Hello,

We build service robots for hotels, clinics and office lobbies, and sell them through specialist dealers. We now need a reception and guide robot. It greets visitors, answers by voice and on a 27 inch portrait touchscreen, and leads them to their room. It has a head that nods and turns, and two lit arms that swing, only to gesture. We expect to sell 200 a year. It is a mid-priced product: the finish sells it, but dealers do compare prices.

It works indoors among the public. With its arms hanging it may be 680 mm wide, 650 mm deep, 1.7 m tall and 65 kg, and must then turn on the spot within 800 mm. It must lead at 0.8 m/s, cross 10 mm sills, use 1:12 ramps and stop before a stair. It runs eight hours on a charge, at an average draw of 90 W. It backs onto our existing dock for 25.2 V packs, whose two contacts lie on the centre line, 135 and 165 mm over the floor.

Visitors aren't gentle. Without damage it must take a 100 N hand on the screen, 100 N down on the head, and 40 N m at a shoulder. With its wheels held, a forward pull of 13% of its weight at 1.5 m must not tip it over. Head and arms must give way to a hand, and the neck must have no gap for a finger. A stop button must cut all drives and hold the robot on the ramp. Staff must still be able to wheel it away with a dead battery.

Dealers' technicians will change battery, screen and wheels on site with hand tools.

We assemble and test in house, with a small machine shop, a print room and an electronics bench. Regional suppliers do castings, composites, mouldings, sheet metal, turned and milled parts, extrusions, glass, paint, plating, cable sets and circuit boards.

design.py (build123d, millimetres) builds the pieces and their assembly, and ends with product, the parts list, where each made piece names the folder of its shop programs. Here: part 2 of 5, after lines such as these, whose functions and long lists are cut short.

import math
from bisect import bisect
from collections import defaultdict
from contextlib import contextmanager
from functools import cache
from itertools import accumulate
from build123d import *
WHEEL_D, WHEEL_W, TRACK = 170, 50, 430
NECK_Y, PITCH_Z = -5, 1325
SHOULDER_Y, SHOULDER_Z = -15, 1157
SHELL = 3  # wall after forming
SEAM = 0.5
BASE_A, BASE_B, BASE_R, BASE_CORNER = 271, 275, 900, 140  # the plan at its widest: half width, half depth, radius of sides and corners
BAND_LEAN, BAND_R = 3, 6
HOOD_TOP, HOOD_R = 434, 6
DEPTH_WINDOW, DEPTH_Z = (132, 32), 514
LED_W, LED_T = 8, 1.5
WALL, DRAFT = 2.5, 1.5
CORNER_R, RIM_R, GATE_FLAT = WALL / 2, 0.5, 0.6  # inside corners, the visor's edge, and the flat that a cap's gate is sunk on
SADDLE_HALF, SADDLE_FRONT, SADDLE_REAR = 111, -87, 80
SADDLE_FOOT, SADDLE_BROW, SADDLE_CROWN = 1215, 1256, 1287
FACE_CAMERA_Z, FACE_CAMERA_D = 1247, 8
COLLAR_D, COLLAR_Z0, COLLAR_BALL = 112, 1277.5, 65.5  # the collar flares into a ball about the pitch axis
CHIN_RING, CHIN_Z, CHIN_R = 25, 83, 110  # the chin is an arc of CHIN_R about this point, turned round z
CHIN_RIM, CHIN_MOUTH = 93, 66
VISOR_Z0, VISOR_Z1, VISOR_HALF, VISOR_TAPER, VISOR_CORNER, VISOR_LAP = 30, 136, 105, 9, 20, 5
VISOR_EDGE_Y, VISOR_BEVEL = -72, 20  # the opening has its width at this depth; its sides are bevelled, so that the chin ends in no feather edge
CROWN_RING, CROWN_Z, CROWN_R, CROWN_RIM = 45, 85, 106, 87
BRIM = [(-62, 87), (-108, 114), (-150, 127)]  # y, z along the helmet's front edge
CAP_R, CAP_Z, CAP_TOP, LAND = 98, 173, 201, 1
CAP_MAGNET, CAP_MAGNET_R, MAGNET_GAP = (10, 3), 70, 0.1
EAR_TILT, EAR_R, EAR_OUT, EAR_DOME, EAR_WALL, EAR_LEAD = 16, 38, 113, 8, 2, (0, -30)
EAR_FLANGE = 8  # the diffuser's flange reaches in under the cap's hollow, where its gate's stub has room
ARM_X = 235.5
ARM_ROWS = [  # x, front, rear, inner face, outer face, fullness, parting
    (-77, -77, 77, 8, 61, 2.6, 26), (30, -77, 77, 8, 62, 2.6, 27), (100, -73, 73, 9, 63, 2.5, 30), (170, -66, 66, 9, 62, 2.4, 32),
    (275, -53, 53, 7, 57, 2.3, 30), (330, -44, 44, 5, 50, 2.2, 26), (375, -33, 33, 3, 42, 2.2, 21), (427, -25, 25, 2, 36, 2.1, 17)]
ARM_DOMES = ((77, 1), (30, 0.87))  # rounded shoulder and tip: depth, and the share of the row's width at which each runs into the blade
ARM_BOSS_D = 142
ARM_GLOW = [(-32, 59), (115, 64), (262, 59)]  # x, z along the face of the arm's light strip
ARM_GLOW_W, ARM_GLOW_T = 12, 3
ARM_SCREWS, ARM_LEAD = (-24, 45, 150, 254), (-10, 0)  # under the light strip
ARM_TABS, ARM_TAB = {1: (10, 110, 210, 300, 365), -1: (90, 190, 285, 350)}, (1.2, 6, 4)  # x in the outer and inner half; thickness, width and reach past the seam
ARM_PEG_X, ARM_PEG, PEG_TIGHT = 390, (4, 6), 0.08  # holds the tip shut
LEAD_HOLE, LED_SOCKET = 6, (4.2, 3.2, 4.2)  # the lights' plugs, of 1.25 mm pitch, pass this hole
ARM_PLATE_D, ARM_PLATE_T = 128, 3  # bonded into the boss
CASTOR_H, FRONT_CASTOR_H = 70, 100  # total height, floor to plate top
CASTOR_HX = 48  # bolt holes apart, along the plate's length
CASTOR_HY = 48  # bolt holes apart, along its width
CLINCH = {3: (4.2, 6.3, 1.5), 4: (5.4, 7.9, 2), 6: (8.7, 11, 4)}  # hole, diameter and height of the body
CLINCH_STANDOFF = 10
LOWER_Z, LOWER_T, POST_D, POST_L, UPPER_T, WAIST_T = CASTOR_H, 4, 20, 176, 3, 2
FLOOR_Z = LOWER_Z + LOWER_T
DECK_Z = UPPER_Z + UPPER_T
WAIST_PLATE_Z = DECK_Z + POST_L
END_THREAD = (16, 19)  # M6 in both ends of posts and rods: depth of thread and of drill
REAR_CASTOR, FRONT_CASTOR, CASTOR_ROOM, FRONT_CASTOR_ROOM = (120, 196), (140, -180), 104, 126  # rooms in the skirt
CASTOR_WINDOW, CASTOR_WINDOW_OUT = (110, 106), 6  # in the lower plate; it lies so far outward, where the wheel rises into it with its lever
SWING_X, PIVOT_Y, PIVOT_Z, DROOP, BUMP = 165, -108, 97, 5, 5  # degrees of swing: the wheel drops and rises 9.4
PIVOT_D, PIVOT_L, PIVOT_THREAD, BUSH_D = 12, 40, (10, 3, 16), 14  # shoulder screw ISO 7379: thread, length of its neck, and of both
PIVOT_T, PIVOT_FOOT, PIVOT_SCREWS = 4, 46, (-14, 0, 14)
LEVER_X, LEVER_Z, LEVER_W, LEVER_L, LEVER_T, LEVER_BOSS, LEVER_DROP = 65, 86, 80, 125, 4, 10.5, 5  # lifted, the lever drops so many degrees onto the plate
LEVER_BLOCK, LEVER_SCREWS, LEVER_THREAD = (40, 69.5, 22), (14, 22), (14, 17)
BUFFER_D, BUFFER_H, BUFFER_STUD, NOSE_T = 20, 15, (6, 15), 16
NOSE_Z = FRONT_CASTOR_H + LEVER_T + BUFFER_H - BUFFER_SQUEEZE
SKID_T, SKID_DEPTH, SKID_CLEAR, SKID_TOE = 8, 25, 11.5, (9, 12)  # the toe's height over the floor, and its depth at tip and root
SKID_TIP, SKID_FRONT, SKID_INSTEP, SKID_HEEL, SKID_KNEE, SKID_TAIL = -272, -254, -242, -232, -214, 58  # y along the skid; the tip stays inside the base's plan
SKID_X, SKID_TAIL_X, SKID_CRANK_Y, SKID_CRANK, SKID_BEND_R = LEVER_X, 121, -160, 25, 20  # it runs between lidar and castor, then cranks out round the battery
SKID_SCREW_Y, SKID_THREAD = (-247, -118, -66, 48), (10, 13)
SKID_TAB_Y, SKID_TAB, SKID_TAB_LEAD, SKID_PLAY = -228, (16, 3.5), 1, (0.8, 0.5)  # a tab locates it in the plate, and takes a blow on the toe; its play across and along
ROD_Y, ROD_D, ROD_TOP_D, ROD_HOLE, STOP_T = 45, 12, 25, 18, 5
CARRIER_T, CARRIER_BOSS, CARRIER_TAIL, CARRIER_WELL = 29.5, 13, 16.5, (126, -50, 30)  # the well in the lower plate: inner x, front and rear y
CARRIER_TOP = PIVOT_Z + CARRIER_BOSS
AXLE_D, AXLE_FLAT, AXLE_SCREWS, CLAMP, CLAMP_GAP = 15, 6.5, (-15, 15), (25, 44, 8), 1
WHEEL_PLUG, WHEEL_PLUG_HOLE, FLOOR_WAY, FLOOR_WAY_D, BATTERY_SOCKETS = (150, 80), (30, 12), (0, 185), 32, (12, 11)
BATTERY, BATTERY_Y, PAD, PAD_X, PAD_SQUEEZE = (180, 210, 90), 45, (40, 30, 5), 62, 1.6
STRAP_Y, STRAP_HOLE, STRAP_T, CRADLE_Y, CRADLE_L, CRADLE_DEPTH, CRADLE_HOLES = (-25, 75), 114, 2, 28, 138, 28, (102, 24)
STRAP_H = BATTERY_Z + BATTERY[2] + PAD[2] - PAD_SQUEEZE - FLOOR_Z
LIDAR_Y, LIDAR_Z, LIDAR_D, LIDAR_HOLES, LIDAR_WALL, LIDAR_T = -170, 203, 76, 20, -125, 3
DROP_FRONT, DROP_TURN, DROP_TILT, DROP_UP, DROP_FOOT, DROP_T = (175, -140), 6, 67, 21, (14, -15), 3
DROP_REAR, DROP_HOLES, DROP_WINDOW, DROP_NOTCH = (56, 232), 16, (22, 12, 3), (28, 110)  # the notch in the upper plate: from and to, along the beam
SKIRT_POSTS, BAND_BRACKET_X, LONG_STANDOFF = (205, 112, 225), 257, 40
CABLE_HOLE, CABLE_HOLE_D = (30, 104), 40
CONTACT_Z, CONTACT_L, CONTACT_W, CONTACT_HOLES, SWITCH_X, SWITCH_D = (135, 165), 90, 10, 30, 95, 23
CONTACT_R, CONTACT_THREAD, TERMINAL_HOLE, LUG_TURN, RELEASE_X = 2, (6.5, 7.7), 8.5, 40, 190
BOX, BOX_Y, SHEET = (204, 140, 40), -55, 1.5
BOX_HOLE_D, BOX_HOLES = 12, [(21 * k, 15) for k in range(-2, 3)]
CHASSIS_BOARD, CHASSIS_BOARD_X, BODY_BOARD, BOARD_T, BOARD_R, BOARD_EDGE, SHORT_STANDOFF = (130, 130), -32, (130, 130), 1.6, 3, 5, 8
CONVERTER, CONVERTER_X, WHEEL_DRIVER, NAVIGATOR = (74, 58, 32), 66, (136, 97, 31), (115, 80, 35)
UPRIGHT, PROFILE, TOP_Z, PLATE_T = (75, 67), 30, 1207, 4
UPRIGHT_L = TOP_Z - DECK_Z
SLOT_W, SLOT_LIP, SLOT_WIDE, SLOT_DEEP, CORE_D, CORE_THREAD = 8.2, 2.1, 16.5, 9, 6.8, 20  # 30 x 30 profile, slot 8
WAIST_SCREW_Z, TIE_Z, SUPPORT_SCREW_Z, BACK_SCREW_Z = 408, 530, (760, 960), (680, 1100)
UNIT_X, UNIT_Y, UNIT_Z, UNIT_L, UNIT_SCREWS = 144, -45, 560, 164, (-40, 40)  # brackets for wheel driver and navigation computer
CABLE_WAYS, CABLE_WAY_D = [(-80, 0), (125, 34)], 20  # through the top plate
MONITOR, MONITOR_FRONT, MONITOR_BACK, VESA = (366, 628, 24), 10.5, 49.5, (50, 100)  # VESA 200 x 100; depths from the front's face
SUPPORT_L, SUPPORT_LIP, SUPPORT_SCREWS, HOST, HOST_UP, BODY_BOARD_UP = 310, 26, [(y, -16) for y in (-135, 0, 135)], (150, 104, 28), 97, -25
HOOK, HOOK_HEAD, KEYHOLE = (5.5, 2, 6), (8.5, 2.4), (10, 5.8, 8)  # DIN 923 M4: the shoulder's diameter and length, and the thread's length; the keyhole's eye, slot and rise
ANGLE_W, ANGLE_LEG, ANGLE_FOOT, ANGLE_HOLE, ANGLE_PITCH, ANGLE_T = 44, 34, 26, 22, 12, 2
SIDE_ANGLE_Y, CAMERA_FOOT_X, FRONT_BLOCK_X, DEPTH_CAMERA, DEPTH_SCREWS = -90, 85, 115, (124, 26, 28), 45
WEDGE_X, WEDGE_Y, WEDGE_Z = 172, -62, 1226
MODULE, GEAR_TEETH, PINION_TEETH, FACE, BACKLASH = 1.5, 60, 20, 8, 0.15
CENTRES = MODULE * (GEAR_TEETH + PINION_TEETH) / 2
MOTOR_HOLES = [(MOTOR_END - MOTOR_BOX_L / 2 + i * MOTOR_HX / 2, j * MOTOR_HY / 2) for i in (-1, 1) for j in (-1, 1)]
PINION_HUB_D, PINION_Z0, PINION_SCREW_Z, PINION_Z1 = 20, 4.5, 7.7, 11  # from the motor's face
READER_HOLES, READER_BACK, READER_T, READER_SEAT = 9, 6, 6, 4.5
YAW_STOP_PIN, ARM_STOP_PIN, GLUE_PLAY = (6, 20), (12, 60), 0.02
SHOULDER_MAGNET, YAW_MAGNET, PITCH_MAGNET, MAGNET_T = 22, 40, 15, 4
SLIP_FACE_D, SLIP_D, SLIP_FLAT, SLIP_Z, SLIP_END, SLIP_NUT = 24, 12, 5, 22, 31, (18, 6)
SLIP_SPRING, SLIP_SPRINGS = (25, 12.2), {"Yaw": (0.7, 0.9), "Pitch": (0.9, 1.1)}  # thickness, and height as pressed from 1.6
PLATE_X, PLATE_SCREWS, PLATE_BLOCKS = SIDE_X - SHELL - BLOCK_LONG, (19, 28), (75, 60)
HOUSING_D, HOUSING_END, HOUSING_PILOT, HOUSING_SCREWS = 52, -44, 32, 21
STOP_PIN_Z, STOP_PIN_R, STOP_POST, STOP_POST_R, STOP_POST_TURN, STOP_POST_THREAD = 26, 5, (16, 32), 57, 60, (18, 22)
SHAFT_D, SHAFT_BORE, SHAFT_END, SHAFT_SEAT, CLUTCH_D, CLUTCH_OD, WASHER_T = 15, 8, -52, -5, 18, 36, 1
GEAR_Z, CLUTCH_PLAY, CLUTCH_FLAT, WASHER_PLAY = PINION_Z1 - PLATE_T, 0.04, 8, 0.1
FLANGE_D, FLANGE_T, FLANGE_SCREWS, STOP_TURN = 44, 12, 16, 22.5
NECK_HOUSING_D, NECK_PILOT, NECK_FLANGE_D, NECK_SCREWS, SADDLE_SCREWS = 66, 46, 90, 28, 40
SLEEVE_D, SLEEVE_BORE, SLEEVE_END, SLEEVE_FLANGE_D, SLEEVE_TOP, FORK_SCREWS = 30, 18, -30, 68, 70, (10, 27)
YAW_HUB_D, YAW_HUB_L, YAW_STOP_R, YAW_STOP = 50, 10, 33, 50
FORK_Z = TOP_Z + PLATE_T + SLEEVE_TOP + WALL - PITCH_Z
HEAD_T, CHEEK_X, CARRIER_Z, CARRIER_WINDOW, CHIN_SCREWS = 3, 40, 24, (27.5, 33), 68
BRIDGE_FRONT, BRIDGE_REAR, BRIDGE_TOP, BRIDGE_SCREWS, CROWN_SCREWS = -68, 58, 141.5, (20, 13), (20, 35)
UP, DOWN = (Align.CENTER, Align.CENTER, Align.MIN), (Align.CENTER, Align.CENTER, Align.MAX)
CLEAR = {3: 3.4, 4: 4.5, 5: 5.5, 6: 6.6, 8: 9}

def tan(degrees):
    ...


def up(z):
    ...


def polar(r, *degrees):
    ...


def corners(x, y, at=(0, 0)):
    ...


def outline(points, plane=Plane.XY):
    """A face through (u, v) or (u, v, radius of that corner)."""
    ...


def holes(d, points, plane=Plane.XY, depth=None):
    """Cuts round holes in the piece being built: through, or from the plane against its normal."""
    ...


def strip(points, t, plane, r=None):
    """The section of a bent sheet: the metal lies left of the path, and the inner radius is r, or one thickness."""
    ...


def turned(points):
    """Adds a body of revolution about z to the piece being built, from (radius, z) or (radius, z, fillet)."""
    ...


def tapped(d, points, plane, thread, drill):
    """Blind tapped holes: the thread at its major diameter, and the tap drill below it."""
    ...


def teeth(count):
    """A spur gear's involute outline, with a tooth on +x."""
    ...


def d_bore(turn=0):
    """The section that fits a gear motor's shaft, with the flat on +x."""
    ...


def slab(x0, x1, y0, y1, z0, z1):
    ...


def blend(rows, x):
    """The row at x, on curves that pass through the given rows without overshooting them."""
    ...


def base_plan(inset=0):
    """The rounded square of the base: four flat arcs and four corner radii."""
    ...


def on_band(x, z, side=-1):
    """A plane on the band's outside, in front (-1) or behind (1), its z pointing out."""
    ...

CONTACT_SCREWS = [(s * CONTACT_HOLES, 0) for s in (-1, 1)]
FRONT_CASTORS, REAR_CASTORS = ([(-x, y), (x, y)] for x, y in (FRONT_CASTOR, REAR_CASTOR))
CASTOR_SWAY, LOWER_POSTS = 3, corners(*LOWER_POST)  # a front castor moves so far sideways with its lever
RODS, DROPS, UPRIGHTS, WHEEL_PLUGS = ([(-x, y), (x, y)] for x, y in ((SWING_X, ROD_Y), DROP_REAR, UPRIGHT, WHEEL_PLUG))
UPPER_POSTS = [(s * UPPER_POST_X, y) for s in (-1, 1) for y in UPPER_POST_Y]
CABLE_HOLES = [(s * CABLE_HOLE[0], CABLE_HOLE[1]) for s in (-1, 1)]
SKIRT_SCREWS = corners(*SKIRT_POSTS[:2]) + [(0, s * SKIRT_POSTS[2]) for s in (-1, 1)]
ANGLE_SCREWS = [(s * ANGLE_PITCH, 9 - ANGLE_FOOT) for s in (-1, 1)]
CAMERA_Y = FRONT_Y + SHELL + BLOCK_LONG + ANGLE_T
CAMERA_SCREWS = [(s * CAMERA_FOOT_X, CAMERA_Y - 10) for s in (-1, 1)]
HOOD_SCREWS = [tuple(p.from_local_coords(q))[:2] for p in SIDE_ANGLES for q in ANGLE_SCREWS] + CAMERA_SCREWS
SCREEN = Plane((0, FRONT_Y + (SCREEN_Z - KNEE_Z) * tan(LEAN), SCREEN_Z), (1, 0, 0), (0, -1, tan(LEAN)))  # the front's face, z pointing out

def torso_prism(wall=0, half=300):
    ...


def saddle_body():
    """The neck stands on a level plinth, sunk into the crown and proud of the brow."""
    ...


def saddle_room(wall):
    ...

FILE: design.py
def ring_solid(ring, z, r):
    """An arc of radius r about (ring, z), filled to the axis and turned round it."""
    with BuildPart() as solid:
        with BuildSketch(Plane.XZ):
            with Locations((0, z)):
                SlotCenterToCenter(2 * ring, 2 * r)
            split(bisect_by=Plane.YZ)
        revolve(axis=Axis.Z, revolution_arc=360)
    return solid.part.rotate(Axis.Z, 60)


@cache
def chin_body(wall=0, past=0):
    r, top = CHIN_R - wall, CHIN_RIM + past
    edge = Vector(CHIN_RING, CHIN_Z) + Vector(*polar(r, -DRAFT)[0])
    with BuildPart() as body:
        with BuildSketch(Plane.XZ):
            with BuildLine():
                RadiusArc(edge, (CHIN_RING, CHIN_Z - r), r)
                Polyline((CHIN_RING, CHIN_Z - r), (0, CHIN_Z - r), (0, top), (edge.X + (top - edge.Y) * tan(DRAFT), top), edge)
            make_face()
        revolve(axis=Axis.Z)
    return body.part.rotate(Axis.Z, 90)


def visor_notch():
    """The opening of the face, which widens toward the front."""
    low, high, sections = VISOR_Z0, VISOR_Z1 + 10, []
    for y in (-40, -150):
        half = VISOR_HALF + (VISOR_EDGE_Y - y) * tan(VISOR_BEVEL)
        wide = half + (high - low) * tan(VISOR_TAPER)
        sections.append(outline([(-half, low, VISOR_CORNER), (half, low, VISOR_CORNER), (wide, high), (-wide, high)], Plane.XZ.offset(-y)).outer_wire())
    return Solid.make_loft(sections, ruled=True)


def brim_notch():
    with BuildPart() as notch:
        with BuildSketch(Plane.YZ):
            with BuildLine():
                ThreePointArc(*BRIM)
                Polyline(BRIM[2], (-250, BRIM[2][1]), (-250, CROWN_RIM - 20), (BRIM[0][0] + 20, CROWN_RIM - 20), BRIM[0])
            make_face()
        extrude(amount=250, both=True)
    return notch.part


@cache
def crown_body(wall=0):
    with BuildPart() as body:
        add(ring_solid(CROWN_RING, CROWN_Z, CROWN_R - wall))
        with Locations((0, 0, CAP_Z - wall)):  # seat of the cap
            Cone(CAP_R + SEAM + wall, CAP_R + SEAM + wall + 1, 30, align=UP, mode=Mode.SUBTRACT)
    return body.part


def dome(r, rise, wall=0):
    """A ball whose top is that high, and which has that radius at the top of the rim's land."""
    ball = (r * r + (rise - LAND) ** 2) / (2 * (rise - LAND))
    return Pos(0, 0, rise - ball) * Solid.make_sphere(ball - wall)


def ear_plane(side):
    out = Vector(side, 0, -tan(EAR_TILT)).normalized()
    return Plane(Vector(side * CHIN_RING, 0, CHIN_Z) + out * EAR_OUT, (0, side, 0), out)


def boss(at, d, z0, z1):
    """A screw boss with its draft: d across at the free end z0."""
    grow = abs(z1 - z0) * tan(1)
    return Solid.make_cone(d / 2, d / 2 + grow, abs(z1 - z0), Plane((*at, z0), z_dir=(0, 0, z1 - z0)))


def pilot(at, z0, z1):
    """The cored hole for a 2.9 mm thread-forming screw, open at z0."""
    return Solid.make_cone(1.2, 1, abs(z1 - z0), Plane((*at, z0), z_dir=(0, 0, z1 - z0)))


SADDLE_HOLES = polar(SADDLE_SCREWS, 45, 135, 225, 315)
FACE_CAMERA = Plane((0, SADDLE_FRONT + (FACE_CAMERA_Z - SADDLE_FOOT) * tan(2), FACE_CAMERA_Z), (1, 0, 0), (0, -1, tan(2)))


def saddle_blank():
    """The saddle as moulded."""
    with BuildPart() as saddle:
        add(saddle_body())
        add(saddle_room(WALL), mode=Mode.SUBTRACT)
        add(torso_prism(-0.3), mode=Mode.SUBTRACT)
        holes(SLEEVE_FLANGE_D + 2, [(0, 0)], Plane((0, NECK_Y, 0)))
    return saddle.part


def make_saddle():
    with BuildPart() as saddle:
        add(saddle_blank())
        holes(CLEAR[3], SADDLE_HOLES, Plane((0, NECK_Y, 0)))
        holes(FACE_CAMERA_D, [(0, 0)], FACE_CAMERA.offset(1), 5)
    return saddle.part


def make_collar():
    """The chin's mouth stays 2.5 from the ball however the head nods, so no finger gets in."""
    r, floor, low, bore = COLLAR_D / 2, FORK_Z - WALL, COLLAR_Z0 - PITCH_Z, SLEEVE_BORE / 2 + 2
    outer, inner = ((u, -math.sqrt(ball ** 2 - u * u)) for u, ball in ((r - 0.4, COLLAR_BALL), (r - 0.4 - WALL, COLLAR_BALL - WALL)))
    with BuildPart() as collar:
        with BuildSketch(Plane.XZ) as wall:
            with BuildLine():
                Polyline(inner, (r - WALL - 0.6, FORK_Z), (bore, FORK_Z), (bore, floor), (r - 3.2, floor), (r - 3, low), (r - 0.8, low), outer)
                RadiusArc(outer, (COLLAR_BALL, 0), -COLLAR_BALL)
                Line((COLLAR_BALL, 0), (COLLAR_BALL - WALL, 0))
                RadiusArc((COLLAR_BALL - WALL, 0), inner, COLLAR_BALL - WALL)
            make_face()
            fillet(wall.vertices().sort_by_distance((r - WALL, FORK_Z, 0))[0], 1.5)
        revolve(axis=Axis.Z)
        holes(CLEAR[4], corners(*FORK_SCREWS))
    return collar.part


def chin_blank():
    """The chin as moulded."""
    with BuildPart() as chin:
        add(chin_body())
        add(chin_body(WALL, 1), mode=Mode.SUBTRACT)
        for at in corners(CHIN_SCREWS, CHIN_SCREWS):
            add(boss(at, 6.4, CARRIER_Z, -10) & chin_body(WALL / 2))
            add(pilot(at, CARRIER_Z, 5), mode=Mode.SUBTRACT)
        add(visor_notch(), mode=Mode.SUBTRACT)
        holes(2 * CHIN_MOUTH, [(0, 0)])
    return chin.part


def make_chin():
    with BuildPart() as chin:
        add(chin_blank())
        for side in (-1, 1):  # for the lead of each ear light
            holes(LEAD_HOLE, [EAR_LEAD], ear_plane(side), 14)
    return chin.part


def visor_outline():
    """The visor from the front: it laps behind the chin, and widens under the brim."""
    low, half = VISOR_Z0 - VISOR_LAP, VISOR_HALF + VISOR_LAP
    wide = half + (VISOR_Z1 - low) * tan(VISOR_TAPER)
    return outline([(-half + 3, low, 30), (half - 3, low, 30), (wide - 5, CHIN_RIM + 10, 30), (half - 4, VISOR_Z1, 10), (-half + 4, VISOR_Z1, 10), (-wide + 5, CHIN_RIM + 10, 30)], Plane.XZ.offset(10))


def make_visor():
    with BuildPart() as visor:
        add(ring_solid(CHIN_RING, CHIN_Z, CHIN_R - WALL - 0.1))
        add(ring_solid(CHIN_RING, CHIN_Z, CHIN_R - WALL - 2.1), mode=Mode.SUBTRACT)
        extrude(visor_outline(), amount=140, mode=Mode.INTERSECT)
        fillet(visor.faces().sort_by(SortBy.AREA)[-1].edges(), RIM_R)  # round the inner face
    return visor.part


def make_crown():
    with BuildPart() as crown:
        add(crown_body())
        add(crown_body(WALL), mode=Mode.SUBTRACT)
        split(bisect_by=Plane.XY.offset(CROWN_RIM))
        add(brim_notch(), mode=Mode.SUBTRACT)
        for at in corners(*CROWN_SCREWS):  # sunk screw bosses, hidden by the cap
            add(boss(at, 10.5, BRIDGE_TOP, CAP_Z - 1))
            add(boss(at, 6.6, BRIDGE_TOP + WALL, CAP_Z + 1), mode=Mode.SUBTRACT)
        holes(CLEAR[3], corners(*CROWN_SCREWS))
    return crown.part


def dome_shell(r, rise, wall):
    """The flat for the gate lies on +y: behind the head cap, in the crown's seat, and on top of an ear cap, under the brim."""
    with BuildPart() as shell:
        add(dome(r, rise))
        add(dome(r, rise, wall), mode=Mode.SUBTRACT)
        Cylinder(r, rise + 1, align=UP, mode=Mode.INTERSECT)
        split(bisect_by=Plane.XZ.offset(GATE_FLAT - r))
    return shell.part


CAP_MAGNETS = polar(CAP_MAGNET_R, 90, 210, 330)


def make_cap():
    rise, (d, t) = CAP_TOP - CAP_Z, CAP_MAGNET
    with BuildPart() as cap:
        add(dome_shell(CAP_R, rise, WALL))
        for at in CAP_MAGNETS:  # hollow bosses for the magnets
            add(boss(at, d + 2.8, t + MAGNET_GAP, rise) & dome(CAP_R, rise, WALL / 2))
            add(Solid.make_cone(d / 2 + 0.07, d / 2 - 0.2, 16, Plane((*at, t + MAGNET_GAP))) & dome(CAP_R, rise, WALL), mode=Mode.SUBTRACT)
    return cap.part


def make_ear_cap():
    return dome_shell(EAR_R, EAR_DOME, EAR_WALL)


def ear_seat():
    """The chin, as an ear sees it."""
    return ear_plane(1).to_local_coords(chin_body(-0.1, 20))


def make_ear_light():
    with BuildPart() as ring:
        turned([(EAR_R - 2.4, -15), (EAR_R + 0.4, -15), (EAR_R, 0), (EAR_R - EAR_FLANGE, 0), (EAR_R - EAR_FLANGE, -2), (EAR_R - 2.8, -2, 0.6)])
        add(ear_seat(), mode=Mode.SUBTRACT)
    return ring.part


# ======================================================================== arms
def section(x, y0, y1, z0, z1, n, mid, slope, side):
    """Half of the arm's outline across x, above (1) or below (-1) the parting; it leans in from there by slope, the draft."""
    y, half, high = (y0 + y1) / 2, (y1 - y0) / 2, (z1 if side > 0 else z0) - mid
    lean = min(slope * abs(high), 0.6 * half)
    turns = [k * math.pi / 400 for k in range(401)]
    rise = [abs(math.sin(t)) ** (2 / n) if 0 < k < 400 else 0 for k, t in enumerate(turns)]
    fine = [Vector(x, y + (half - lean * r) * math.copysign(abs(math.cos(t)) ** (2 / n), math.cos(t)), mid + high * r) for t, r in zip(turns, rise)]
    run = [0, *accumulate((b - a).length for a, b in zip(fine, fine[1:]))]
    spots = [(bisect(run, s := run[-1] * k / 12) - 1, s) for k in range(1, 12)]
    points = [fine[0], *(fine[i] + (fine[i + 1] - fine[i]) * ((s - run[i]) / (run[i + 1] - run[i])) for i, s in spots), fine[-1]]
    ways = [Vector(0, -lean, way * high).normalized() * (run[-1] / 12) for way in (1, -1)]
    return Wire([Edge.make_spline(points, ways, parameters=list(range(13)), scale=False), Edge.make_line((x, y0, mid), (x, y1, mid))])


def arm_rows(wall=0):
    """The arm's rows, less the wall, with domed ends, at even steps."""
    rows = ARM_ROWS
    slope = lambda k, i: (rows[min(k + 1, len(rows) - 1)][i] - rows[max(k - 1, 0)][i]) / (rows[min(k + 1, len(rows) - 1)][0] - rows[max(k - 1, 0)][0])
    rows = [(r[0], *(r[i] + wall * math.hypot(1, slope(k, i)) * (1 if i % 2 else -1) for i in range(1, 5)), *r[5:]) for k, r in enumerate(rows)]
    for way, (depth, share) in zip((1, -1), ARM_DOMES):
        (x, y0, y1, z0, z1, n, mid), *rest = rows[::way]
        tip = [(x + way * (wall + (depth - wall) * (1 - math.sqrt(1 - f * f))), y0 * f, y1 * f, mid + (z0 - mid) * f ** 0.8, mid + (z1 - mid) * f ** 0.8, n, mid)
               for f in (0.12, 0.2, 0.3, 0.4, 0.5, 0.6, 0.7, 0.8, 0.87, 0.93, 0.97, 0.99, 1) if f <= share]
        rows = (tip + rest)[::way]
    run = [0, *accumulate(math.hypot(b[0] - a[0], max(abs(v - u) for u, v in zip(a[1:5], b[1:5]))) for a, b in zip(rows, rows[1:]))]
    return [blend([(s, *r) for s, r in zip(run, rows)], run[-1] * k / 39)[1:] for k in range(40)]


@cache
def arm_body(side, wall=0):
    """The outer (1) or inner (-1) half of the blade; with a wall, the room in it, which reaches past the parting."""
    rows = [(*r[:6], r[6] - side * bool(wall)) for r in arm_rows(wall)]
    near = [(rows[max(k - 1, 0)], rows[min(k + 1, len(rows) - 1)]) for k in range(len(rows))]
    steep = [min(math.hypot(1, abs(b[1] - a[1]) / (b[0] - a[0])), 4) for a, b in near]
    return Solid.make_loft([section(*r, tan(DRAFT) * s, side) for r, s in zip(rows, steep)])


def arm_boss(wall=0):
    r = ARM_BOSS_D / 2 - wall
    return Solid.revolve(outline([(0, wall), (r - 1, wall, 4 - wall), (r, 23 + wall), (0, 23 + wall)], Plane.XZ), 360, Axis.Z)


def arm_plane(side):
    return Plane((side * ARM_X, SHOULDER_Y, SHOULDER_Z), (0, 0, -1), (side, 0, 0))


def arm_glow(width, top, bottom, taper=0):
    """A strip with round ends that follows the arm's crown, between two depths under the diffuser's face."""
    arc = Edge.make_three_point_arc(*ARM_GLOW)
    (x0, _), _, (x1, _) = ARM_GLOW
    with BuildPart() as glow:
        with BuildSketch(Plane.XY.offset(40)):
            with Locations(((x0 + x1) / 2, 0)):
                SlotCenterToCenter(x1 - x0 - ARM_GLOW_W, width)
        extrude(amount=35, taper=taper)
        with Locations(Location((arc.arc_center.X, 0, arc.arc_center.Y), (90, 0, 0))):
            Cylinder(arc.radius - top, 60, mode=Mode.INTERSECT)
            Cylinder(arc.radius - bottom, 60, mode=Mode.SUBTRACT)
    return glow.part


ARM_JOINTS = [((x, 0), round(blend(ARM_ROWS, x)[6])) for x in ARM_SCREWS]  # where the halves' bosses meet
ARM_GROOVE = ARM_GLOW_T + LED_T
ARM_HOLES = polar(FLANGE_SCREWS, 45, 135, 225, 315)


def arm_tabs(side):
    """Ribs inside one half, and the tabs on them that reach past the seam and lie inside the other half's wall."""
    (t, width, reach), rows, ribs, tabs = ARM_TAB, arm_rows(WALL), [], []
    for x in ARM_TABS[side]:
        _, _, half, _, _, _, mid = blend(rows, x)

        def level(e, run, edge):
            grow, z = run * tan(0.6), mid + side * (run - reach)
            return Wire.make_polygon([(x + i * (t / 2 + grow), e * y, z) for i, y in ((-1, edge), (1, edge), (1, half - width - grow), (-1, half - width - grow))])

        ribs += [Solid.make_loft([level(e, 1, half + WALL), level(e, 35, half + WALL)], ruled=True) for e in (-1, 1)]
        tabs += [Solid.make_loft([level(e, 0, half - 1.7), level(e, reach + 1, half)], ruled=True) for e in (-1, 1)]
    return ribs, tabs


def round_boss_root(half, wall=0):
    """Rounds the edge along which the shoulder's boss runs into the blade: outside, or behind the wall."""
    on_boss = lambda p: abs(math.hypot(p.X, p.Y) - ARM_BOSS_D / 2 + wall) < 1
    fillet([e for e in half.edges().filter_by(GeomType.BSPLINE) if all(on_boss(e @ t) for t in (0, 0.3, 0.7))], CORNER_R + wall)


def arm_half(side):
    ribs, tabs = arm_tabs(side)
    with BuildPart() as half:
        add(arm_body(side))
        if side < 0:
            add(arm_boss())
            round_boss_root(half)
        add(arm_body(side, WALL) - ribs, mode=Mode.SUBTRACT)
        add(tabs)
    return half.part


PEG_AT, PEG_Z = (ARM_PEG_X, 0), round(blend(ARM_ROWS, ARM_PEG_X)[6])


def arm_outer_features():
    """What the core forms, and what the cavity forms."""
    floors = [blend(ARM_GLOW, at[0])[1] - ARM_GROOVE - 1 for at, _ in ARM_JOINTS]
    inside = [arm_glow(ARM_GLOW_W + 4.4, -3, ARM_GROOVE + 2, -1) & arm_body(1, WALL / 2)] + [boss(at, 10, z, top) for (at, z), top in zip(ARM_JOINTS, floors)]
    roof, grip = blend(ARM_ROWS, ARM_PEG_X)[4] - WALL, PEG_Z + ARM_PEG[1] + 1
    socket = Solid.make_cylinder(ARM_PEG[0] / 2, grip - PEG_Z, Plane((*PEG_AT, PEG_Z))) + Solid.make_cone(ARM_PEG[0] / 2, ARM_PEG[0] / 2 - 0.2, roof - grip - 1, Plane((*PEG_AT, grip)))
    inside.append(boss(PEG_AT, ARM_PEG[0] + 3, PEG_Z, roof + 1) - socket)
    outside = [arm_glow(ARM_GLOW_W - 0.2, -5, ARM_GROOVE, -1)]
    outside += [tool for at, z in ARM_JOINTS for tool in (boss(at, 6.2, z + WALL, 66), Solid.make_cylinder(1.6, 4, Plane((*at, z))))]
    return inside, outside


def arm_outer_blank():
    """The outer half as moulded."""
    inside, outside = arm_outer_features()
    with BuildPart() as arm:
        add(arm_half(1))
        for feature in inside:
            add(feature)
        for tool in outside:
            add(tool, mode=Mode.SUBTRACT)
    return arm.part


def make_arm_outer():
    with BuildPart() as arm:
        add(arm_outer_blank())
        holes(LEAD_HOLE, [ARM_LEAD])
    return arm.part


def make_arm_inner():
    with BuildPart() as arm:
        add(arm_half(-1))
        add(arm_boss(WALL), mode=Mode.SUBTRACT)
        round_boss_root(arm, WALL)
        for at, z in ARM_JOINTS:
            floor = WALL if at[0] < ARM_BOSS_D / 2 else blend(ARM_ROWS, at[0])[3] + WALL
            add(boss(at, 6.4, z, floor - 1))
            add(pilot(at, z, floor + 1), mode=Mode.SUBTRACT)
        add(boss(PEG_AT, ARM_PEG[0] + 0.6, PEG_Z, blend(ARM_ROWS, ARM_PEG_X)[3] + WALL - 1))
        add(Pos(*PEG_AT, PEG_Z - 1) * make_round(ARM_PEG[0] + PEG_TIGHT, ARM_PEG[1] + 1))
        holes(CLEAR[4], ARM_HOLES)
        holes(SHAFT_BORE + 2, [(0, 0)])
    return arm.part


def make_arm_plate():
    """Spreads a pull on the arm from the flange's screws over the floor of the boss."""
    with BuildPart() as plate:
        Cylinder(ARM_PLATE_D / 2, ARM_PLATE_T, align=UP)
        holes(CLEAR[4], ARM_HOLES)
        holes(SHAFT_BORE + 5, [(0, 0)] + [(x, 0) for x in ARM_SCREWS if x < ARM_PLATE_D / 2])
    return plate.part


def make_arm_light():
    return arm_glow(ARM_GLOW_W, 0, ARM_GLOW_T)


# ======================================================================== chassis
def band_seat(side, end):
    """Where a bracket is bonded inside the band: origin on the wall, y pointing out, z up."""
    wall = on_band(side * BAND_BRACKET_X, FLOOR_Z + LONG_STANDOFF, end).offset(-SHELL - 0.3)
    return Plane((*tuple(wall.origin)[:2], FLOOR_Z + LONG_STANDOFF), -wall.x_dir, (0, 0, 1))


BAND_SEATS = [band_seat(s, e) for s in (-1, 1) for e in (-1, 1)]
BAND_FOOT = (0, -30)
BAND_POSTS = [tuple(p.from_local_coords(BAND_FOOT))[:2] for p in BAND_SEATS]

CASTOR_SCREWS = [p for at in REAR_CASTORS for p in corners(CASTOR_HX / 2, CASTOR_HY / 2, at)]
LEVER_HOLES = corners(CASTOR_HX / 2, CASTOR_HY / 2, (FRONT_CASTOR[0] - LEVER_X, 0))
LEVER_FEET = [p for s in (-1, 1) for p in corners(*LEVER_SCREWS, (s * LEVER_X, FRONT_CASTOR[1]))]
CRADLE_SCREWS = corners(*CRADLE_HOLES, (0, CRADLE_Y))
STRAP_SCREWS = [(s * STRAP_HOLE, y) for y in STRAP_Y for s in (-1, 1)]
LIDAR_FEET = [(s * 24, LIDAR_WALL + 20) for s in (-1, 1)]
DROP_SCREWS, DROP_FEET = [(s * DROP_HOLES, 0) for s in (-1, 1)], [(s * DROP_FOOT[0], DROP_FOOT[1]) for s in (-1, 1)]
DROP_SEATS = [Plane(Location((s * DROP_FRONT[0], DROP_FRONT[1], DECK_Z), 180 + s * DROP_TURN)) for s in (-1, 1)]  # y points the way that the sensor looks
DROP_EYE = Rot(DROP_TILT, 0, 0) * Pos(0, DROP_UP, DROP_T)  # the sensor on its bracket
PIVOT_FEET = [(0, y) for y in PIVOT_SCREWS]
SKID_SCREWS = {s: [(s * min(SKID_X + max(y - SKID_CRANK_Y, 0) * tan(SKID_CRANK), SKID_TAIL_X), y) for y in SKID_SCREW_Y] for s in (-1, 1)}


def make_lower_plate():
    inner, front, rear = CARRIER_WELL
    with BuildPart() as plate:
        with BuildSketch():
            add(base_plan(17))
            for side in (-1, 1):  # wells for the wheels and their carriers
                with Locations((side * (TRACK / 2 + 40), 0)):
                    RectangleRounded(WHEEL_W + 92, WHEEL_D + 14, 6, mode=Mode.SUBTRACT)
                with Locations((side * TRACK / 2, (front + rear) / 2)):
                    RectangleRounded(TRACK - 2 * inner, rear - front, 6, mode=Mode.SUBTRACT)
                with Locations((side * (FRONT_CASTOR[0] + CASTOR_WINDOW_OUT), FRONT_CASTOR[1])):
                    SlotOverall(*CASTOR_WINDOW, mode=Mode.SUBTRACT)
            with Locations(*DROPS):
                RectangleRounded(*DROP_WINDOW, mode=Mode.SUBTRACT)
            with Locations(*WHEEL_PLUGS):
                RectangleRounded(*WHEEL_PLUG_HOLE, 1, mode=Mode.SUBTRACT)
            with Locations((0, BATTERY_Y)):  # battery and lidar go in and out from below
                RectangleRounded(BATTERY[0] + 2 * SEAM, BATTERY[1] + 2 * SEAM, 5, mode=Mode.SUBTRACT)
            with Locations((0, LIDAR_Y + 5)):
                RectangleRounded(LIDAR_D + 8, LIDAR_D + 18, 5, mode=Mode.SUBTRACT)
            with Locations((-SKID_X, SKID_TAB_Y), (SKID_X, SKID_TAB_Y)):
                RectangleRounded(SKID_T + SKID_PLAY[0], SKID_TAB[0] + SKID_PLAY[1], 0.5, mode=Mode.SUBTRACT)
        extrude(amount=LOWER_T)
        holes(CLEAR[6], RODS + LOWER_POSTS + LEVER_FEET + [(x, PIVOT_Y + y) for x, _ in RODS for y in PIVOT_SCREWS])
        holes(FLOOR_WAY_D, [FLOOR_WAY])
        holes(CLEAR[4], BAND_POSTS + SKID_SCREWS[-1] + SKID_SCREWS[1])
        holes(CLINCH[6][0], CASTOR_SCREWS)
        holes(4, SKIRT_SCREWS + STRAP_SCREWS + CRADLE_SCREWS + LIDAR_FEET)
        holes(3, [(x + u, y) for x, y in DROPS for u, _ in DROP_SCREWS])
    return plate.part


def board_holes(size, at=(0, 0)):
    return corners(size[0] / 2 - BOARD_EDGE, size[1] / 2 - BOARD_EDGE, at)


def lugs(size):
    """The four screw holes in the end flanges of a boxed unit."""
    return corners(size[0] / 2 + 6, size[1] / 2 - 10)


CONVERTER_AT = Plane((CONVERTER_X, BOX_Y, DECK_Z + SHEET), (0, 1, 0), (0, 0, 1))
UNIT_AT = {s: Plane((s * UNIT_X, UNIT_Y, UNIT_Z), (0, 0, s), (0, 1, 0)) for s in (-1, 1)}  # beside the uprights, facing the back; y points out
BOXED = [(CONVERTER_AT, CONVERTER), (UNIT_AT[1], WHEEL_DRIVER), (UNIT_AT[-1], NAVIGATOR)]
CONVERTER_SCREWS = [tuple(CONVERTER_AT.from_local_coords(p))[:2] for p in lugs(CONVERTER)]


def make_upper_plate():
    with BuildPart() as plate:
        with BuildSketch():
            add(base_plan(17))
            for seat in DROP_SEATS:  # notches for the drop sensors' beams
                with Locations(up(-DECK_Z) * seat.location * Pos(0, sum(DROP_NOTCH) / 2)):
                    RectangleRounded(DROP_WINDOW[0] + 2, DROP_NOTCH[1] - DROP_NOTCH[0], 4, mode=Mode.SUBTRACT)
        extrude(amount=UPPER_T)
        holes(CLEAR[6], RODS + LOWER_POSTS + UPPER_POSTS)
        holes(CLEAR[8], UPRIGHTS)
        holes(CABLE_HOLE_D, CABLE_HOLES)
        holes(CLINCH[4][0], CONVERTER_SCREWS)
        holes(3, board_holes(CHASSIS_BOARD, (CHASSIS_BOARD_X, BOX_Y)) + [tuple(seat.from_local_coords(p))[:2] for seat in DROP_SEATS for p in DROP_FEET])
    return plate.part


def make_drop_bracket():
    with BuildPart() as bracket:
        extrude(strip([(DROP_FOOT[1] - 9, 0), (0, 0), *polar(DROP_UP + 12, DROP_TILT)], DROP_T, Plane.YZ), amount=DROP_HOLES + 6, both=True)
        with BuildSketch(Plane(DROP_EYE)):
            RectangleRounded(*DROP_WINDOW)
        extrude(amount=-DROP_T, mode=Mode.SUBTRACT)
        holes(3, DROP_SCREWS, Plane(DROP_EYE), DROP_T)
        holes(CLEAR[3], DROP_FEET)
    return bracket.part


def make_post():
    with BuildPart() as post:
        Cylinder(POST_D / 2, POST_L, align=UP)
        for end in (Plane.XY.offset(POST_L), Plane(z_dir=(0, 0, -1), origin=(0, 0, 0))):
            tapped(6, [(0, 0)], end, *END_THREAD)
    return post.part


ROD_STEP = round(CARRIER_TOP + (ROD_Y + ROD_TOP_D / 2 - PIVOT_Y) * tan(BUMP) + STOP_T - FLOOR_Z, 1)


def rod_profile():
    """It ties the two plates together and carries both rubber stops; the swing arm's tail clears it."""
    r, top = ROD_D / 2, ROD_TOP_D / 2
    return [(r - 0.5, 0), (r, 0.5), (r, ROD_STEP), (top - 0.5, ROD_STEP), (top, ROD_STEP + 0.5), (top, POST_L - 0.5), (top - 0.5, POST_L)]


def make_guide_rod():
    with BuildPart() as rod:
        turned([(0, 0), *rod_profile(), (0, POST_L)])
        for end in (Plane.XY.offset(POST_L), Plane(z_dir=(0, 0, -1), origin=(0, 0, 0))):
            tapped(6, [(0, 0)], end, *END_THREAD)
    return rod.part


PIVOT_AT, CARRIER_PAD = (PIVOT_Y, PIVOT_Z - WHEEL_D / 2), CLAMP_GAP - AXLE_FLAT


def carrier_outline():
    """The swing arm: y, z about the axle, whose seat is open below. Its nose reaches over the castor's lever."""
    top, boss, end, pad = CARRIER_TOP - WHEEL_D / 2, PIVOT_Y - CARRIER_BOSS, ROD_Y + ROD_TOP_D / 2 + 2.5, CLAMP[1] / 2
    tip, under = FRONT_CASTOR[1] - BUFFER_D / 2 - 2, NOSE_Z - WHEEL_D / 2
    with BuildSketch() as arm:
        add(outline([(tip, under + NOSE_T, 6), (tip, under, 2), (PIVOT_Y - 30, under, 7), (boss, top - 2 * CARRIER_BOSS, CARRIER_BOSS - 1), (-pad, CARRIER_PAD), (pad, CARRIER_PAD, 2),
                     (pad, top - CARRIER_TAIL, 7), (end, top - CARRIER_TAIL, 2), (end, top, 2), (PIVOT_Y + 30, top, 20), (PIVOT_Y - 15, under + NOSE_T, 20)]))
        with Locations((0, -AXLE_D / 2)):
            SlotCenterToCenter(AXLE_D, AXLE_D, rotation=90, mode=Mode.SUBTRACT)
    return arm.face()


def make_wheel_carrier():
    with BuildPart() as carrier:
        extrude(Plane.YZ * carrier_outline(), amount=CARRIER_T / 2, both=True)
        holes(BUSH_D, [PIVOT_AT], Plane.YZ)
        holes(ROD_HOLE, [(0, ROD_Y)])
        holes(BUFFER_STUD[0], [(0, FRONT_CASTOR[1])])
        tapped(6, [(0, y) for y in AXLE_SCREWS], Plane((0, 0, CARRIER_PAD), (1, 0, 0), (0, 0, -1)), *END_THREAD)
    return carrier.part


def make_axle_clamp():
    """Lies in the axle's sunk flat, which keeps the axle from turning and sliding."""
    with BuildPart() as clamp:
        Box(*CLAMP, align=DOWN)
        holes(CLEAR[6], [(0, y) for y in AXLE_SCREWS])
    return clamp.part


def make_pivot_bracket():
    half, foot, high = PIVOT_L / 2, PIVOT_FOOT / 2, PIVOT_Z - FLOOR_Z
    top = high + CARRIER_BOSS + 1
    with BuildPart() as bracket:
        extrude(strip([(-half, top + 1), (-half, 0), (half, 0), (half, top + 1)], PIVOT_T, Plane.XZ), amount=foot, both=True)
        side = [(foot + 1, -1), (foot + 1, high - 4), (foot - 16, top, 10)]
        extrude(outline(side + [(-p[0], *p[1:]) for p in side[::-1]], Plane.YZ), amount=50, both=True, mode=Mode.INTERSECT)
        holes(PIVOT_D, [(0, high)], Plane.YZ)
        holes(6, PIVOT_FEET)
    return bracket.part


def make_castor_lever():
    """A channel, open below, that straddles its block; origin on the pivot, x toward the castor."""
    half, top, heel = LEVER_W / 2, FRONT_CASTOR_H + LEVER_T - LEVER_Z, -PIVOT_D
    toe = round(LEVER_L * tan(LEVER_DROP) + (FLOOR_Z - LEVER_Z) * math.hypot(1, tan(LEVER_DROP)), 1)
    with BuildPart() as lever:
        extrude(strip([(half, -LEVER_BOSS - 1), (half, top), (-half, top), (-half, -LEVER_BOSS - 1)], LEVER_T, Plane.YZ.offset(heel)), amount=LEVER_L - heel, dir=(1, 0, 0))
        extrude(outline([(heel, top + 1), (heel, -LEVER_BOSS, 8), (PIVOT_D / 2, -LEVER_BOSS), (LEVER_L, toe), (LEVER_L, top + 1)], Plane.XZ), amount=50, both=True, mode=Mode.INTERSECT)
        holes(PIVOT_D, [(0, 0)], Plane.XZ)
        holes(CLINCH[6][0], LEVER_HOLES)
    return lever.part


def make_lever_block():
    with BuildPart() as block:
        Box(*LEVER_BLOCK, align=UP)
        holes(BUSH_D, [(0, LEVER_Z - FLOOR_Z)], Plane.XZ)
        tapped(6, corners(*LEVER_SCREWS), Plane((0, 0, 0), (1, 0, 0), (0, 0, -1)), *LEVER_THREAD)
    return block.part


@cache
def make_right_skid():
    """Drawn in the robot's frame; its upper edge lies against the lower plate."""
    bend = SKID_CRANK_Y - SKID_T / 2 * tan(SKID_CRANK / 2)
    flank = [(SKID_X, SKID_TIP - 1), (SKID_X, bend), (SKID_TAIL_X, bend + (SKID_TAIL_X - SKID_X) / tan(SKID_CRANK)), (SKID_TAIL_X, SKID_TAIL + 1)]
    under, tip, root = LOWER_Z - SKID_DEPTH, SKID_CLEAR + SKID_TOE[0], SKID_CLEAR + SKID_TOE[1]
    side = [(SKID_FRONT, LOWER_Z), (SKID_FRONT, under + 5, 10), (SKID_INSTEP, root, 3), (SKID_TIP, tip, 4), (SKID_TIP, SKID_CLEAR, 2),
            (SKID_HEEL, SKID_CLEAR, 10), (SKID_KNEE, under, 10), (SKID_TAIL, under, 10), (SKID_TAIL, LOWER_Z)]
    with BuildPart() as skid:
        extrude(strip([(x + SKID_T / 2, y) for x, y in flank], SKID_T, Plane.XY, SKID_BEND_R), amount=FLOOR_Z)
        extrude(outline(side, Plane.YZ), amount=BASE_A, mode=Mode.INTERSECT)
        with Locations((SKID_X, SKID_TAB_Y, LOWER_Z)):
            Box(SKID_T, *SKID_TAB, align=UP)
        chamfer(skid.faces().sort_by(Axis.Z)[-1].edges().filter_by(Axis.X), SKID_TAB_LEAD)
        tapped(4, SKID_SCREWS[1], Plane.XY.offset(LOWER_Z), *SKID_THREAD)
    return skid.part


def make_left_skid():
    with BuildPart() as skid:
        add(make_right_skid().mirror(Plane.YZ))
    return skid.part


def make_angle():
    """Its leg's outer face lies on y = 0, its foot points to -y."""
    with BuildPart() as angle:
        extrude(strip([(-ANGLE_FOOT, 0), (0, 0), (0, ANGLE_LEG)], ANGLE_T, Plane.YZ), amount=ANGLE_W / 2, both=True)
        holes(CLEAR[4], ANGLE_SCREWS)
        holes(CLEAR[4], [(0, ANGLE_HOLE)], Plane.XZ)
    return angle.part


def make_band_bracket():
    with BuildPart() as bracket:
        extrude(strip([(BAND_FOOT[1] - 9, 0), (0, 0), (-40 * tan(BAND_LEAN), 40)], ANGLE_T, Plane.YZ), amount=10, both=True)
        holes(CLEAR[4], [BAND_FOOT])
    return bracket.part


def hat(high, width, screws):
    """A strip that spans the battery, with its feet on z = 0."""
    half, toe = BATTERY[0] / 2 + SEAM, screws[-1][0] + 8
    with BuildPart() as piece:
        extrude(strip([(-toe, 0), (-half, 0), (-half, high), (half, high), (half, 0), (toe, 0)], STRAP_T, Plane.XZ), amount=width / 2, both=True)
        holes(CLEAR[4], screws)
    return piece.part


def make_battery_strap():
    return hat(STRAP_H, PAD[1], [(s * STRAP_HOLE, 0) for s in (-1, 1)])


def make_battery_cradle():
    return hat(CRADLE_DEPTH, CRADLE_L, corners(*CRADLE_HOLES))


def make_battery_pad():
    with BuildPart() as pad:
        with BuildSketch():
            RectangleRounded(*PAD[:2], 4)
        extrude(amount=PAD[2])
    return pad.part


def make_lidar_bracket():
    high = LIDAR_Z - LOWER_Z
    with BuildPart() as bracket:
        extrude(strip([(LIDAR_Y - 32, high), (LIDAR_WALL, high), (LIDAR_WALL, 0), (LIDAR_WALL + 30, 0)], LIDAR_T, Plane.YZ), amount=35, both=True)
        holes(CLEAR[4], LIDAR_FEET)
        holes(CLEAR[3], corners(LIDAR_HOLES, LIDAR_HOLES, (0, LIDAR_Y)))
    return bracket.part


def make_control_box():
    half, depth, high = BOX[0] / 2, BOX[1], BOX[2]
    with BuildPart() as box:
        extrude(strip([(-half, high), (-half, 0), (half, 0), (half, high)], SHEET, Plane.XZ), amount=depth / 2, both=True)
        holes(CLEAR[3], board_holes(CHASSIS_BOARD, (CHASSIS_BOARD_X, 0)))
        holes(CLEAR[4], [(CONVERTER_X - v, u) for u, v in lugs(CONVERTER)])
        holes(BOX_HOLE_D, BOX_HOLES, Plane.YZ)  # air
    return box.part


def make_contact_bar():
    """Two screws hold it to the band; the terminal has a third, in the middle, which clamps metal only."""
    with BuildPart() as bar:
        with BuildSketch(Plane.YZ):
            with Locations((0, CONTACT_W / 2)):
                RectangleRounded(CONTACT_W, CONTACT_W, CONTACT_R)
        extrude(amount=CONTACT_L / 2, both=True)
        tapped(4, [*CONTACT_SCREWS, (0, 0)], Plane((0, 0, 0), (1, 0, 0), (0, 0, -1)), *CONTACT_THREAD)
    return bar.part


def circuit_board(size):
    with BuildPart() as board:
        with BuildSketch():
            RectangleRounded(*size, BOARD_R)
        extrude(amount=BOARD_T)
        holes(3.2, board_holes(size))
    return board.part


def make_chassis_board():
    return circuit_board(CHASSIS_BOARD)


def make_body_board():
    return circuit_board(BODY_BOARD)


# ======================================================================== torso frame
UPRIGHT_FRONT, UPRIGHT_SIDE = UPRIGHT[1] - PROFILE / 2, UPRIGHT[0] + PROFILE / 2


def profile_outline():
    h, a, b = PROFILE / 2, SLOT_W / 2, SLOT_WIDE / 2
    half = [(h, h - 1), (h - 1, h), (a, h), (a, h - SLOT_LIP), (b, h - SLOT_LIP), (b, h - SLOT_LIP - 3), (b - SLOT_DEEP + SLOT_LIP + 3, h - SLOT_DEEP)]
    side = half + [(-x, y) for x, y in half[:1:-1]]
    return [p for turn in (1, 1j, -1, -1j) for p in (((complex(*q) * turn).real, (complex(*q) * turn).imag) for q in side)]


def make_upright():
    with BuildPart() as upright:
        extrude(outline(profile_outline()), amount=UPRIGHT_L)
        holes(CORE_D, [(0, 0)])
        for end in (Plane.XY.offset(UPRIGHT_L), Plane(z_dir=(0, 0, -1), origin=(0, 0, 0))):
            holes(8, [(0, 0)], end, CORE_THREAD)
    return upright.part


def make_waist_plate():
    front, flange = CAMERA_Y - 18, UPRIGHT_SIDE + 4
    with BuildPart() as plate:
        extrude(strip([(UPRIGHT_FRONT, WAIST_SCREW_Z - WAIST_PLATE_Z - 12), (UPRIGHT_FRONT, WAIST_T), (front, WAIST_T)], WAIST_T, Plane.YZ), amount=PLATE_X, both=True)
        half = [(flange, 60), (flange, 38, 3), (PLATE_X - 20, 38, 10), (PLATE_X - 2, 0, 10), (PLATE_X - 2, -130, 20), (PLATE_X - 45, front + 1, 20)]
        extrude(outline(half + [(-p[0], *p[1:]) for p in half[::-1]]), amount=50, both=True, mode=Mode.INTERSECT)
        with BuildSketch():  # way for the harnesses
            with Locations((0, -48)):
                RectangleRounded(220, 150, 20)
        extrude(amount=WAIST_T, mode=Mode.SUBTRACT)
        holes(CLEAR[6], UPPER_POSTS)
        holes(CLINCH[4][0], HOOD_SCREWS)
        holes(CLEAR[5], [(x, WAIST_SCREW_Z - WAIST_PLATE_Z) for x, _ in UPRIGHTS], Plane.XZ)
    return plate.part


UNIT_FEET = [(x, UPRIGHT[1] - UNIT_Y) for x in UNIT_SCREWS]


def make_unit_bracket():
    """A boxed unit stands on z = 0; the leg reaches back to the side of an upright. It has the holes of both units, and serves left and right."""
    half, inner, reach = UNIT_L / 2, UPRIGHT_SIDE - UNIT_X, UNIT_FEET[0][1] + 12
    with BuildPart() as bracket:
        extrude(strip([(inner, reach + 1), (inner, -SHEET), (WHEEL_DRIVER[1] / 2, -SHEET)], SHEET, Plane.YZ), amount=half, both=True)
        side = [(half + 1, -5), (half + 1, 10), (UNIT_SCREWS[1] + 12, reach, 8)]
        extrude(outline(side + [(-p[0], *p[1:]) for p in side[::-1]], Plane.XZ), amount=100, both=True, mode=Mode.INTERSECT)
        holes(CLINCH[4][0], lugs(WHEEL_DRIVER) + lugs(NAVIGATOR))
        holes(CLEAR[5], UNIT_FEET, Plane.XZ)
    return bracket.part


def make_camera_bracket():
    half, high = FRONT_BLOCK_X + 12, DEPTH_Z - HOOD_TOP + 12
    with BuildPart() as bracket:
        extrude(strip([(-19, 0), (0, 0), (0, high)], ANGLE_T, Plane.YZ), amount=half, both=True)
        edge = [(half + 1, -1), (half + 1, ANGLE_LEG), (DEPTH_SCREWS + 12, high + 1)]
        extrude(outline(edge + [(-x, z) for x, z in edge[::-1]], Plane.XZ), amount=50, both=True, mode=Mode.INTERSECT)
        holes(CLEAR[4], [(x, y - CAMERA_Y) for x, y in CAMERA_SCREWS])
        holes(CLEAR[4], [(s * FRONT_BLOCK_X, ANGLE_HOLE) for s in (-1, 1)], Plane.XZ)
        holes(CLEAR[3], [(s * DEPTH_SCREWS, DEPTH_Z - HOOD_TOP) for s in (-1, 1)], Plane.XZ)
        holes(16, [(0, DEPTH_Z - HOOD_TOP)], Plane.XZ)  # for the camera's plug
    return bracket.part


SUPPORT = SCREEN.offset(-MONITOR_BACK)  # the monitor's mounting face
TRAY = Plane(SUPPORT.offset(-SHEET).origin, (-1, 0, 0), -SUPPORT.z_dir)  # the support's back, where the boards stand
TRAY_HOLES, TRAY_RISE = board_holes(HOST, (0, HOST_UP)) + board_holes(BODY_BOARD, (0, BODY_BOARD_UP)), CLINCH_STANDOFF - SHEET


VESA_HOOKS, VESA_SCREWS = ([(s * VESA[0], up_down * VESA[1]) for s in (-1, 1)] for up_down in (1, -1))


def make_screen_support():
    """The monitor hangs in two keyholes; the two screws that lock it lie below the boards, open to the back."""
    half, (eye, slot, rise) = UPRIGHT_SIDE, KEYHOLE
    with BuildPart() as support:
        extrude(strip([(half, -SUPPORT_LIP), (half, 0), (-half, 0), (-half, -SUPPORT_LIP)], SHEET, Plane.XZ), amount=SUPPORT_L / 2, both=True)
        holes(CLINCH[3][0], SUPPORT_SCREWS, Plane.YZ)
        holes(CLEAR[4], VESA_SCREWS)
        with BuildSketch():
            with Locations(*[(x, y + rise / 2) for x, y in VESA_HOOKS]):
                SlotCenterToCenter(rise, slot, rotation=90)
            with Locations(*[(x, y + rise) for x, y in VESA_HOOKS]):
                Circle(eye / 2)
        extrude(amount=-SHEET, mode=Mode.SUBTRACT)
        holes(CLINCH[3][0], TRAY_HOLES)
    return support.part


def make_screen_cheek():
    """From the support's lip back to the side of an upright: x runs up the screen, y out of it."""
    end, lip = SUPPORT_L / 2, -2 * SHEET - 2
    seen = lambda y, z: tuple(SUPPORT.to_local_coords(Vector(0, y, z)))[1:]
    low, high = (seen(UPRIGHT[1] + 12, z) for z in (SUPPORT_SCREW_Z[0] - 14, SUPPORT_SCREW_Z[1] + 14))
    with BuildPart() as cheek:
        extrude(outline([(-end, lip, 4), (-end, -SUPPORT_LIP, 8), (*low, 8), (*high, 8), (end, -SUPPORT_LIP, 8), (end, lip, 4)]), amount=SHEET)
        extrude(outline([(-end + 36, -40, 12), (low[0] + 30, low[1] + 40, 12), (high[0] - 30, high[1] + 40, 12), (end - 36, -40, 12)]), amount=SHEET, mode=Mode.SUBTRACT)
        holes(CLEAR[5], [seen(UPRIGHT[1], z) for z in SUPPORT_SCREW_Z])
        holes(CLEAR[3], SUPPORT_SCREWS)
    return cheek.part


NECK_HOLES = polar(NECK_SCREWS, -20, 40, 140, 200)
YAW_MOTOR = Plane((CENTRES, 0, 0), (-1, 0, 0), (0, 0, -1))
SHOULDER_TOPS = [(s * (PLATE_X - PLATE_SCREWS[0]), SHOULDER_Y + e * PLATE_SCREWS[1]) for s in (-1, 1) for e in (-1, 1)]


def reader_holes(magnet):
    """The reader stands on +y of the ring magnet."""
    return [(s * READER_HOLES, magnet / 2 + 1 + READER_BACK) for s in (-1, 1)]


def make_top_plate():
    """Origin on the neck's axis, in the upper face."""
    front, rear, tab = WEDGE_Y - NECK_Y, UPRIGHT[1] + PROFILE / 2 - NECK_Y, WEDGE_Z - TOP_Z - PLATE_T
    with BuildPart() as plate:
        extrude(strip([(front, tab + 9), (front, -PLATE_T), (rear, -PLATE_T)], PLATE_T, Plane.YZ), amount=PLATE_X, both=True)
        half = WEDGE_X - 11  # only two tabs stand up
        extrude(outline([(-half, front - 5), (half, front - 5), (half, front + 9, 3), (-half, front + 9, 3)]), amount=50, both=True, mode=Mode.SUBTRACT)
        for s in (-1, 1):
            extrude(outline([(s * (UPRIGHT_SIDE + 5), rear + 1), (s * (PLATE_X + 1), rear + 1), (s * (PLATE_X + 1), 35)]), amount=50, both=True, mode=Mode.SUBTRACT)
        with BuildSketch(Plane.XY.offset(-PLATE_T)):  # the yaw stop pin runs in this arc
            SlotArc(CenterArc((0, 0), YAW_STOP_R, -90 - YAW_STOP + 1, 2 * YAW_STOP - 2, mode=Mode.PRIVATE), YAW_STOP_PIN[0] + 1)
        extrude(amount=PLATE_T, mode=Mode.SUBTRACT)
        holes(NECK_PILOT + 0.3, [(0, 0)])
        holes(14, [(0, 0)], YAW_MOTOR)
        holes(CLEAR[4], MOTOR_HOLES, YAW_MOTOR)
        holes(CLEAR[4], NECK_HOLES + [(x, y - NECK_Y) for x, y in SHOULDER_TOPS])
        holes(CLEAR[8], [(x, y - NECK_Y) for x, y in UPRIGHTS])
        holes(3, reader_holes(YAW_MAGNET))
        holes(CABLE_WAY_D, CABLE_WAYS)
        holes(CLEAR[4], [(s * WEDGE_X, tab) for s in (-1, 1)], Plane.XZ)
    return plate.part


# ======================================================================== gear drives
def pinion_hub():
    return [(PINION_HUB_D / 2 - 0.3, PINION_Z0), (PINION_HUB_D / 2, PINION_Z0 + 0.3), (PINION_HUB_D / 2, PINION_Z1)]


def make_pinion():
    """On the motor's shaft; z = 0 is the motor's face. The flat of the bore carries the torque, and the set screw keeps it from sliding."""
    with BuildPart() as pinion:
        turned([(0, PINION_Z0), *pinion_hub(), (0, PINION_Z1)])
        extrude(Pos(0, 0, PINION_Z1) * teeth(PINION_TEETH), amount=FACE, dir=(0, 0, 1))
        extrude(d_bore(), amount=50, both=True, mode=Mode.SUBTRACT)
        holes(4, [(0, PINION_SCREW_Z)], Plane.YZ.offset(12), 12)
    return pinion.part


SLIP_THREAD, SLIP_FLAT_Z = (SLIP_END, SLIP_Z + 0.5), SLIP_Z - 1  # M12 x 1


def slip_profile():
    """radius, z from the threaded end to the flange."""
    r, flange = (SLIP_D - CLUTCH_PLAY) / 2, SLIP_FACE_D / 2
    return [(r - 0.6, SLIP_END), (r, SLIP_END - 0.6), (r, PINION_Z1), (flange, PINION_Z1), (flange, PINION_Z0 + 0.3), (flange - 0.3, PINION_Z0)]


def make_slip_hub():
    """On the motor's shaft; z = 0 is the motor's face."""
    with BuildPart() as hub:
        turned([(0, SLIP_END), *slip_profile(), (0, PINION_Z0)])
        extrude(d_bore(), amount=50, both=True, mode=Mode.SUBTRACT)
        add(slab(SLIP_FLAT, SLIP_D, -SLIP_D, SLIP_D, SLIP_FLAT_Z, SLIP_END), mode=Mode.SUBTRACT)  # the flat drives the washer, so that no slip loosens the nut
        holes(4, [(0, PINION_SCREW_Z)], Plane.YZ.offset(SLIP_FACE_D), SLIP_FACE_D)
    return hub.part


def make_slip_washer():
    with BuildPart() as washer:
        with BuildSketch():
            Circle(SLIP_SPRING[0] / 2)
            with BuildSketch(mode=Mode.SUBTRACT):
                Circle(SLIP_SPRING[1] / 2)
                split(bisect_by=Plane.YZ.offset(SLIP_FLAT + 0.1), keep=Keep.BOTTOM)
        extrude(amount=WASHER_T)
    return washer.part


def yaw_pinion_boss():
    return [(SLIP_FACE_D / 2 - 0.3, SLIP_Z), (SLIP_FACE_D / 2, SLIP_Z - 0.3), (SLIP_FACE_D / 2, PINION_Z1 + FACE)]


def make_yaw_pinion():
    with BuildPart() as pinion:
        extrude(up(PINION_Z1) * teeth(PINION_TEETH), amount=FACE, dir=(0, 0, 1))
        turned([(0, SLIP_Z), *yaw_pinion_boss(), (0, PINION_Z1 + FACE)])
        holes(SLIP_D, [(0, 0)])
    return pinion.part


def make_shoulder_gear():
    with BuildPart() as gear:
        extrude(teeth(GEAR_TEETH), amount=FACE, dir=(0, 0, 1))
        holes(CLUTCH_D, [(0, 0)])
    return gear.part


def make_friction_washer():
    with BuildPart() as washer:
        with BuildSketch():
            Circle(CLUTCH_OD / 2)
            with BuildSketch(mode=Mode.SUBTRACT):
                Circle(CLUTCH_D / 2 + WASHER_PLAY)
                split(bisect_by=Plane.YZ.offset(CLUTCH_FLAT + WASHER_PLAY), keep=Keep.BOTTOM)
        extrude(amount=WASHER_T)
    return washer.part


SHOULDER_MOTOR = Plane((CENTRES, 0, -PLATE_T), (-1, 0, 0), (0, 0, 1))
HOUSING_HOLES = polar(HOUSING_SCREWS, 45, 135, 225, 315)
STOP_POSTS = polar(STOP_POST_R, -STOP_POST_TURN, STOP_POST_TURN)
